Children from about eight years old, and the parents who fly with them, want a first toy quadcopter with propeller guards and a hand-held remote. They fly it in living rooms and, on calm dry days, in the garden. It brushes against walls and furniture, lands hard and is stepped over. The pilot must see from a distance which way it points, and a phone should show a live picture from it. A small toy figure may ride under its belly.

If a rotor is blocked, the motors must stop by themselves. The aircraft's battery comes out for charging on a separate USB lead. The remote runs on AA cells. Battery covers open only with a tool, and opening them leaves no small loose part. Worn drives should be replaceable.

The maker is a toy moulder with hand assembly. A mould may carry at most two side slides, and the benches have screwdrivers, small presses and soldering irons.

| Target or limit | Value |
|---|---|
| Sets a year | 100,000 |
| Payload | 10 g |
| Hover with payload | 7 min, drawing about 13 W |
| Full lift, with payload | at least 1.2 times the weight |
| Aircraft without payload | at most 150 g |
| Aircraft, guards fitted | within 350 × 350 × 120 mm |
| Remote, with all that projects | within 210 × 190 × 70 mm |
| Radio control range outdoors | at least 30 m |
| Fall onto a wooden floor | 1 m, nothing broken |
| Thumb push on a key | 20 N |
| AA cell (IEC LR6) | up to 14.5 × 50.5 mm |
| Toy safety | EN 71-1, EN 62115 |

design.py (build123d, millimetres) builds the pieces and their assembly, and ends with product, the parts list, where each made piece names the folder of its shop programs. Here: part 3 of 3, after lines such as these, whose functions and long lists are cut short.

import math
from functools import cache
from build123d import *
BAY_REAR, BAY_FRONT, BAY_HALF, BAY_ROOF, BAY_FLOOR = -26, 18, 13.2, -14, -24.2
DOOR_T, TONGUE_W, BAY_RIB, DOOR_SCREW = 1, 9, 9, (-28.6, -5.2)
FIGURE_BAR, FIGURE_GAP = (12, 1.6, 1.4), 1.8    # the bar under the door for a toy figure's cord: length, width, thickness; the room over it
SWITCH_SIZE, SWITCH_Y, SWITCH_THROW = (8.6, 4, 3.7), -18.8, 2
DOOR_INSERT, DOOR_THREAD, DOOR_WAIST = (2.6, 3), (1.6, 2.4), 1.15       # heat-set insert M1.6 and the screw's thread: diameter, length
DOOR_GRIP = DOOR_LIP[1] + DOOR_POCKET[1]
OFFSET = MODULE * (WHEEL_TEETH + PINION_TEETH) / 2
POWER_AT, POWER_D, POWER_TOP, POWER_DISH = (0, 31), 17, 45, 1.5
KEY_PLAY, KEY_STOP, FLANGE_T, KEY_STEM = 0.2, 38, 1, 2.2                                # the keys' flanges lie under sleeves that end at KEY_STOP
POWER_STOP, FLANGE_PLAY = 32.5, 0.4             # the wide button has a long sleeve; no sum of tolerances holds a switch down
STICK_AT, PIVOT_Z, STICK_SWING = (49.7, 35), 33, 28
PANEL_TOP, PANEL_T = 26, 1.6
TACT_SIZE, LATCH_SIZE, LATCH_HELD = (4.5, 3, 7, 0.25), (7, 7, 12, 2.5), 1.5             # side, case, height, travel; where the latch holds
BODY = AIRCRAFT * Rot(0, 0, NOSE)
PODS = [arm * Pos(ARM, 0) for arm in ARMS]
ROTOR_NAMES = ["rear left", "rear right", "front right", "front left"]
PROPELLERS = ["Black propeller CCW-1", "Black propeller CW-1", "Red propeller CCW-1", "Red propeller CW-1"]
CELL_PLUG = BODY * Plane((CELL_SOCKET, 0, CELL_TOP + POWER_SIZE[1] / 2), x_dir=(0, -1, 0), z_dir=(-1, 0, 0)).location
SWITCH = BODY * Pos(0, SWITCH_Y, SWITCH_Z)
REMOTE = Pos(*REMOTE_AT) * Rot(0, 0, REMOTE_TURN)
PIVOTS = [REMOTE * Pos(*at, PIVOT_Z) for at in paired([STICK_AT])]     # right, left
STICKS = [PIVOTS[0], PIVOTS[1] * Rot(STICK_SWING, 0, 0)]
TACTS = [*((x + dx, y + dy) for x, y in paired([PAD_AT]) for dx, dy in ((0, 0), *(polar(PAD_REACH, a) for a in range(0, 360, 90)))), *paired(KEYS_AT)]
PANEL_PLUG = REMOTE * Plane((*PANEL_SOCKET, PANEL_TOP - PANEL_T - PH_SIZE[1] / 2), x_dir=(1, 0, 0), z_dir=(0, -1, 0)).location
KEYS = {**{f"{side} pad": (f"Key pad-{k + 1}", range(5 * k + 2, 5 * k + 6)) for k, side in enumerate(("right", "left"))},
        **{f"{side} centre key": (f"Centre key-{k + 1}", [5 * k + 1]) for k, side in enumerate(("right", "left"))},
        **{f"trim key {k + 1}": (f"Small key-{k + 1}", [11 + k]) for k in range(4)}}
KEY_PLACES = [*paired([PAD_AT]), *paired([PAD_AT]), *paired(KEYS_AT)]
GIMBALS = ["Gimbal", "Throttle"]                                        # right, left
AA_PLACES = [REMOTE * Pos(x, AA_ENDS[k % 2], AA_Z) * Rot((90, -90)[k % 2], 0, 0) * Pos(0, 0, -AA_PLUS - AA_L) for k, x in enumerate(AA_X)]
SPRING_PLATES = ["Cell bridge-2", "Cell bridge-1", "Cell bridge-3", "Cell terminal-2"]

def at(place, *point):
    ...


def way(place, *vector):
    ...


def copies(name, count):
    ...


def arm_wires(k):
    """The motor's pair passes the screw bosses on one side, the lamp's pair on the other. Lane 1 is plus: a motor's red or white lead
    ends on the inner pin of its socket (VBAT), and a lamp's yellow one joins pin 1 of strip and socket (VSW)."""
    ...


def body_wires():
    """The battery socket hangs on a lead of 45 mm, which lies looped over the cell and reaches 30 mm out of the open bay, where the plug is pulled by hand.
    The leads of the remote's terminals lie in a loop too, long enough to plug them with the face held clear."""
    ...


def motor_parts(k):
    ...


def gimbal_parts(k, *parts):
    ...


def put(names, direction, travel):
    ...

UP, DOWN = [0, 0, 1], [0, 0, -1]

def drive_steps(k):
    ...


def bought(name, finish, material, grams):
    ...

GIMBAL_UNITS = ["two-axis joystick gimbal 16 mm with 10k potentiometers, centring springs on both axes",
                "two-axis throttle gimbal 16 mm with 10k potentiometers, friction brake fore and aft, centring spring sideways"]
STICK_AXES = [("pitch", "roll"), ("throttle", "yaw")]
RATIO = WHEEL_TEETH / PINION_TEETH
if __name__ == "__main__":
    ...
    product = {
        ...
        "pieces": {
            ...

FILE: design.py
            **{f"Tactile {part}": bought("tactile switch PTS647, 4.5 x 4.5 x 7 mm, 50 mA, spring return", "black plastic", "PA6", grams) for part, grams in (("switch", 0.1), ("plunger", 0.02))},
            **{f"Latching {part}": bought("latching push switch 7 x 7 x 12 mm, 0.3 A, spring return", "grey plastic", "PA6", grams) for part, grams in (("switch", 0.4), ("plunger", 0.08))},
            "Pairing lamp": bought("red LED 3 mm on a spacer, 2 V 10 mA", "clear red plastic", "epoxy", 0.3),
            **{f"{name} {part}": bought(unit, *rest) for name, unit in zip(GIMBALS, GIMBAL_UNITS)
               for part, *rest in (("frame", "steel", "steel", 4), ("yoke", "white plastic", "acetal (POM)", 0.4), ("lever", "black plastic", "acetal (POM)", 0.3))},
            "AA cell": {"bought": "CELL AA", "grams": 23},
            **{f"{use} screw": {"bought": "TAPPING 1.4x5"} for use in ("Carrier", "Propeller", "Guard", "Leg", "Board", "Camera")},
            "Door insert": {"bought": "INSERT M1.6x3"},
            **{f"{use} screw": {**bought("captive pan-head screw M1.6 x 6, waisted shank", "zinc steel", "steel", 0.12),
                                "threads": [{"male": True, "d": DOOR_THREAD[0], "pitch": 0.35, "from": [0, 0, -DOOR_GRIP], "to": [0, 0, -DOOR_GRIP - DOOR_THREAD[1]]}]} for use in ("Door", "Remote door")},
            "Shell screw": {"bought": "TAPPING 1.7x6"},
            **{f"{use} screw": {"bought": "TAPPING 2.2x6.5"} for use in ("Case", "Panel")},
            "Knob screw": {"bought": "TAPPING 1.7x12"},
        },
        "bodies": {
            "frame": ["Lower shell-1"],
            **{f"{name} rotor": [PROPELLERS[k], *(f"{piece}-{k + 1}" for piece in ("Rotor shaft", "Main gear", "Hub insert", "Hub pin", "Propeller screw"))] for k, name in enumerate(ROTOR_NAMES)},
            **{f"{name} motor": [motor_parts(k)[1], f"Pinion-{k + 1}"] for k, name in enumerate(ROTOR_NAMES)},
            **{f"{side} yoke": gimbal_parts(k, "yoke") for k, side in enumerate(("right", "left"))},
            **{f"{side} stick": [*gimbal_parts(k, "lever"), *(f"{piece}-{k + 1}" for piece in ("Stick dome", "Stick knob", "Knob screw"))] for k, side in enumerate(("right", "left"))},
            "slider": ["Switch slider-1"],
            "power button": ["Power button-1"],
            "latch": ["Latching plunger-1"],
            **{name: [key, *(f"Tactile plunger-{n}" for n in numbers)] for name, (key, numbers) in KEYS.items()},
        },
        "joins": [
            *([f"Bush-{k + 1}", f"Motor carrier-{k // 2 + 1}", "press"] for k in range(8)),
            *([motor_parts(k)[0], f"Motor carrier-{k + 1}", "press"] for k in range(4)),
            *([motor_parts(k)[1], f"Pinion-{k + 1}", "press"] for k in range(4)),
            *([f"{inner}-{k + 1}", f"{outer}-{k + 1}", "press"] for k in range(4) for inner, outer in (("Rotor shaft", "Main gear"), ("Hub pin", "Hub insert"))),
            *([name, "Flight board-1", "solder"] for name in (*copies("Motor socket", 4), *copies("Small socket", 6))),
            *([f"{use} plug-{k + 1}", f"{use} socket-{k + 1}", "press"] for use, count in (("Motor", 4), ("Small", 6), ("Battery", 1), ("Supply", 1)) for k in range(count)),
            *([f"Door insert-{k + 1}", housing, "press"] for k, housing in enumerate(("Lower shell-1", "Remote rear-1"))),      # melted in with a hot tip
            *([f"Cell spring-{k + 1}", plate, "solder"] for k, plate in enumerate(SPRING_PLATES)),
            *([name, "Lower shell-1", "glue"] for name in copies("Cell cushion", 2)),
            *([name, "Remote rear-1", "press"] for name in (*copies("Cell bridge", 3), *copies("Cell terminal", 2))),
            *([name, "Remote board-1", "solder"] for name in (*copies("Tactile switch", len(TACTS)), "Gimbal frame-1", "Throttle frame-1", "Latching switch-1", "Pairing lamp-1", "Supply socket-1")),
        ],
        "joints": [
            *({"name": f"{name} rotor", "type": "hinge", "on": "frame", "moves": f"{name} rotor", "at": at(PODS[k], 0, 0, 0), "axis": UP} for k, name in enumerate(ROTOR_NAMES)),
            *({"name": f"{name} motor", "type": "hinge", "on": "frame", "moves": f"{name} motor", "at": at(PODS[k], -OFFSET, 0, 0), "axis": UP} for k, name in enumerate(ROTOR_NAMES)),
            *({"name": STICK_AXES[k][0], "type": "hinge", "on": "frame", "moves": f"{side} yoke", "at": at(PIVOTS[k], 0, 0, 0), "axis": way(PIVOTS[k], -1, 0, 0),
               "range": [(k - 1) * STICK_SWING, (k + 1) * STICK_SWING], "holds_by": gimbal_parts(k, "frame", "yoke")} for k, side in enumerate(("right", "left"))),
            *({"name": STICK_AXES[k][1], "type": "hinge", "on": f"{side} yoke", "moves": f"{side} stick", "at": at(PIVOTS[k], 0, 0, 0), "axis": way(STICKS[k], 0, 1, 0),
               "range": [-STICK_SWING, STICK_SWING], "holds_by": gimbal_parts(k, "yoke", "lever")} for k, side in enumerate(("right", "left"))),
            {"name": "power", "type": "slide", "on": "frame", "moves": "slider", "at": at(SWITCH, 0, 0, 1), "axis": way(SWITCH, 1, 0, 0), "range": [0, SWITCH_THROW], "holds_by": ["Power switch-1", "Switch slider-1"]},
            *({"name": name, "type": "slide", "on": "frame", "moves": name, "at": at(REMOTE, *place, KEY_STOP), "axis": DOWN, "range": [0, TACT_SIZE[3]], "holds_by": [f"Tactile {part}-{numbers[0]}" for part in ("switch", "plunger")]}
              for (name, (_, numbers)), place in zip(KEYS.items(), KEY_PLACES)),
            {"name": "power button", "type": "slide", "on": "frame", "moves": "power button", "at": at(REMOTE, *POWER_AT, KEY_STOP), "axis": DOWN, "range": [-FLANGE_PLAY, LATCH_SIZE[3]], "holds_by": "hand"},
            {"name": "latch", "type": "slide", "on": "frame", "moves": "latch", "at": at(REMOTE, *POWER_AT, PANEL_TOP), "axis": DOWN, "range": [0, LATCH_SIZE[3]], "holds_by": ["Latching switch-1", "Latching plunger-1"]},
        ],
        "stops": [
            *({"joint": STICK_AXES[k][0], "at": (k + end) * STICK_SWING, "between": gimbal_parts(k, "lever", "frame")} for k in range(2) for end in (-1, 1)),
            *({"joint": STICK_AXES[k][1], "at": end * STICK_SWING, "between": gimbal_parts(k, "lever", "yoke")} for k in range(2) for end in (-1, 1)),
            *({"joint": "power", "at": end, "between": ["Switch slider-1", "Power switch-1"]} for end in (0, SWITCH_THROW)),
            *({"joint": name, "at": TACT_SIZE[3], "between": [f"Tactile {part}-{numbers[0]}" for part in ("plunger", "switch")]} for name, (_, numbers) in KEYS.items()),
            {"joint": "power button", "at": -FLANGE_PLAY, "between": ["Power button-1", "Remote front-1"]},
            {"joint": "power button", "at": LATCH_SIZE[3], "between": ["Power button-1", "Latching switch-1"]},
        ],
        "followers": [{"joint": "latch", "between": ["Latching plunger-1", "Power button-1"], "toward": -1}],
        "couples": [{"follows": f"{name} motor", "drive": f"{name} rotor", "ratio": -RATIO, "between": [f"Pinion-{k + 1}", f"Main gear-{k + 1}"]} for k, name in enumerate(ROTOR_NAMES)],
        # A motor (0.65 mN m/A, 0.9 ohm) gives 0.75 mN m for good; the 6.5 to 1 gears pass 90% of it. Hovering with the payload takes 4.1 mN m at 4,550 rpm.
        # At 3.7 V a rotor reaches 5,350 rpm and 5.6 mN m on 1.5 A: the four lift 1.9 N, 1.5 times the aircraft's weight and 1.4 times with the payload.
        "drives": [{"joint": f"{name} rotor", "by": motor_parts(k), "rated": 0.0044, "peak": 0.0056, "speed": 34800, "brake": False} for k, name in enumerate(ROTOR_NAMES)],
        "tools": [{"on": "Battery door-1", "at": at(BODY, 0, 0, BAY_FLOOR - DOOR_T - FIGURE_GAP - FIGURE_BAR[2]), "payload_kg": 0.01}],
        "balances": True,

        "beside": ["Remote rear-1"],
        # Aircraft: CELL 3.7 V, 3.6 A in hover and 8.3 A at most, through the battery plug (9 A) and its lead to J11 of the flight board.
        #   VSW 3.7 V, 0.3 A: CELL through a resettable fuse (F1, 0.5 A) and the power switch (J9).
        #   VBAT: CELL through the main transistor (Q6, 15 A), which conducts only while VSW is on: the switch cuts the motors too.
        #   Motors: VBAT, a low-side transistor (Q1 to Q4, 5 A) and a shunt (R11 to R14), by a pair through each arm to J1 to J4. A motor takes 1.5 A at full throttle
        #     and would take 4.1 A if blocked: the processor reads each shunt at every pulse, holds the current to 2 A, and stops all four after 0.3 s at that limit.
        #   Lamp strips, 15 mA each: VSW and Q5, by a pair through each arm to J5 to J8. Video board, 0.2 A with the camera on its flex: VSW at J10.
        #   +3V0, 40 mA from VSW: processor, gyroscope with accelerometer, and the radio with its wire aerial.
        # Remote: 6 V from four AA cells by the terminals' pair, through a resettable fuse (0.2 A), the latching switch and a diode; +3V3, 40 mA, for processor, radio, sticks, keys, lamp and buzzer.
        "cables": [*(w for k in range(4) for w in arm_wires(k)), *body_wires()],
        "order": [
            {"put": ["Lower shell-1"]},
            put(["Door insert-1", *copies("Cell cushion", 2)], DOWN, 15),
            {"group": "camera", "steps": [{"put": ["Camera housing-1"]}, put("Camera module-1", UP, 12)]},
            put("@camera", DOWN, 12),
            put(copies("Camera screw", 2), DOWN, 15),
            put([*copies("Green lens", 2), *copies("Red lens", 2)], UP, 20),
            put([*copies("Green lamp strip", 2), *copies("Red lamp strip", 2)], UP, 20),
            put("Video board-1", UP, 25),
            put(["Power switch-1", "Switch slider-1"], UP, 25),
            *(step for k in range(4) for step in drive_steps(k)),
            *(put(f"@drive {k + 1}", UP, 25) for k in range(4)),
            put(copies("Carrier screw", 8), DOWN, 10),
            {"group": "flight board", "steps": [{"put": ["Flight board-1"]}, put([*copies("Motor socket", 4), *copies("Small socket", 6)], UP, 10)]},
            put("@flight board", UP, 25),
            put(copies("Board screw", 4), UP, 15),
            put([*copies("Motor plug", 4), *copies("Small plug", 6)], UP, 12),
            put("Upper shell-1", UP, 40),
            put(copies("Shell screw", 8), DOWN, 25),
            put(copies("Leg", 4), DOWN, 12),
            put(copies("Leg screw", 4), DOWN, 20),
            put(copies("Guard", 4), UP, 30),
            put(copies("Guard screw", 4), UP, 12),
            put(PROPELLERS, UP, 20),
            put(copies("Propeller screw", 4), UP, 15),
            # The cell is plugged in outside the bay, and the mated pair is tucked in ahead of it
            {"group": "cell lead", "steps": [{"put": ["Battery socket-1"]}, put("Battery plug-1", way(CELL_PLUG, 0, 0, 1), 7)]},
            put("@cell lead", DOWN, 20),
            put("Battery-1", DOWN, 15),
            {"put": ["Battery door-1"], "path": [way(BODY, -1.9, 0, 0), [0, 0, -10]]},
            put("Door screw-1", DOWN, 10),
            {"group": "panel", "steps": [{"put": ["Remote board-1"]}, put("Pairing lamp-1", UP, 10), put(["Latching switch-1", "Latching plunger-1"], UP, 10),
                                         put([*copies("Tactile switch", len(TACTS)), *copies("Tactile plunger", len(TACTS))], UP, 10),
                                         *(put(gimbal_parts(k, "frame", "yoke", "lever"), UP, 10) for k in range(2)), put("Supply socket-1", DOWN, 10),
                                         *(put(f"Stick dome-{k + 1}", way(STICKS[k], 0, 0, 1), 20) for k in range(2))]},
            # The supply plug hangs on the rear housing's terminals, and goes in while the face is held over that housing
            {"group": "face", "steps": [{"put": ["Remote front-1"]}, put([*copies("Key pad", 2), *copies("Centre key", 2), *copies("Small key", 4), "Power button-1"], DOWN, 30),
                                        put("@panel", DOWN, 35), put(copies("Panel screw", 6), DOWN, 12), put("Antenna stub-1", DOWN, 20), put("Supply plug-1", way(PANEL_PLUG, 0, 0, 1), 7)]},
            *({"group": f"contact {k + 1}", "steps": [{"put": [plate]}, put(f"Cell spring-{k + 1}", way(AA_PLACES[k], 0, 0, 1), 6)]} for k, plate in enumerate(SPRING_PLATES)),
            {"group": "remote", "steps": [{"put": ["Remote rear-1"]}, put(["Door insert-2", "Cell terminal-1"], DOWN, 25), *(put(f"@contact {k + 1}", DOWN, 25) for k in range(4)),
                                          put("@face", UP, 30), put(["Right grip-1", "Left grip-1"], UP, 30),
                                          put(copies("Case screw", 8), DOWN, 35), *(put(f"{piece}-{k + 1}", way(STICKS[k], 0, 0, 1), 20) for piece in ("Stick knob", "Knob screw") for k in range(2)),
                                          put(copies("AA cell", 4), DOWN, 20), {"put": ["Remote door-1"], "path": [way(REMOTE, 0, 2.2, 0), [0, 0, -10]]}, put("Remote door screw-1", DOWN, 10)]},
            put("@remote", UP, 30),
        ],
        "show": [
            {"move": {"power": SWITCH_THROW, "power button": LATCH_HELD}, "seconds": 0.4},
            {"light": True, "seconds": 0.3},
            *({"move": {**sticks, **{f"{name} rotor": (1, -1)[k % 2] * 360 * turns[k] for k, name in enumerate(ROTOR_NAMES)}}, "seconds": 1.1, "steady": True} for sticks, turns in (
                ({"throttle": 1.6 * STICK_SWING}, (2, 2, 2, 2)),
                ({"pitch": STICK_SWING}, (5.5, 5.5, 4.5, 4.5)),
                ({"pitch": 0, "roll": STICK_SWING}, (9, 8, 7, 8)),
                ({"roll": 0, "yaw": STICK_SWING}, (12.5, 10.5, 10.5, 10.5)),
                ({"yaw": 0, "throttle": 0}, (14, 12, 12, 12)))),
        ],
        "spec": {"grams": 345, "volts": 3.7, "watts": 13, "run_hours": 0.12},
    }
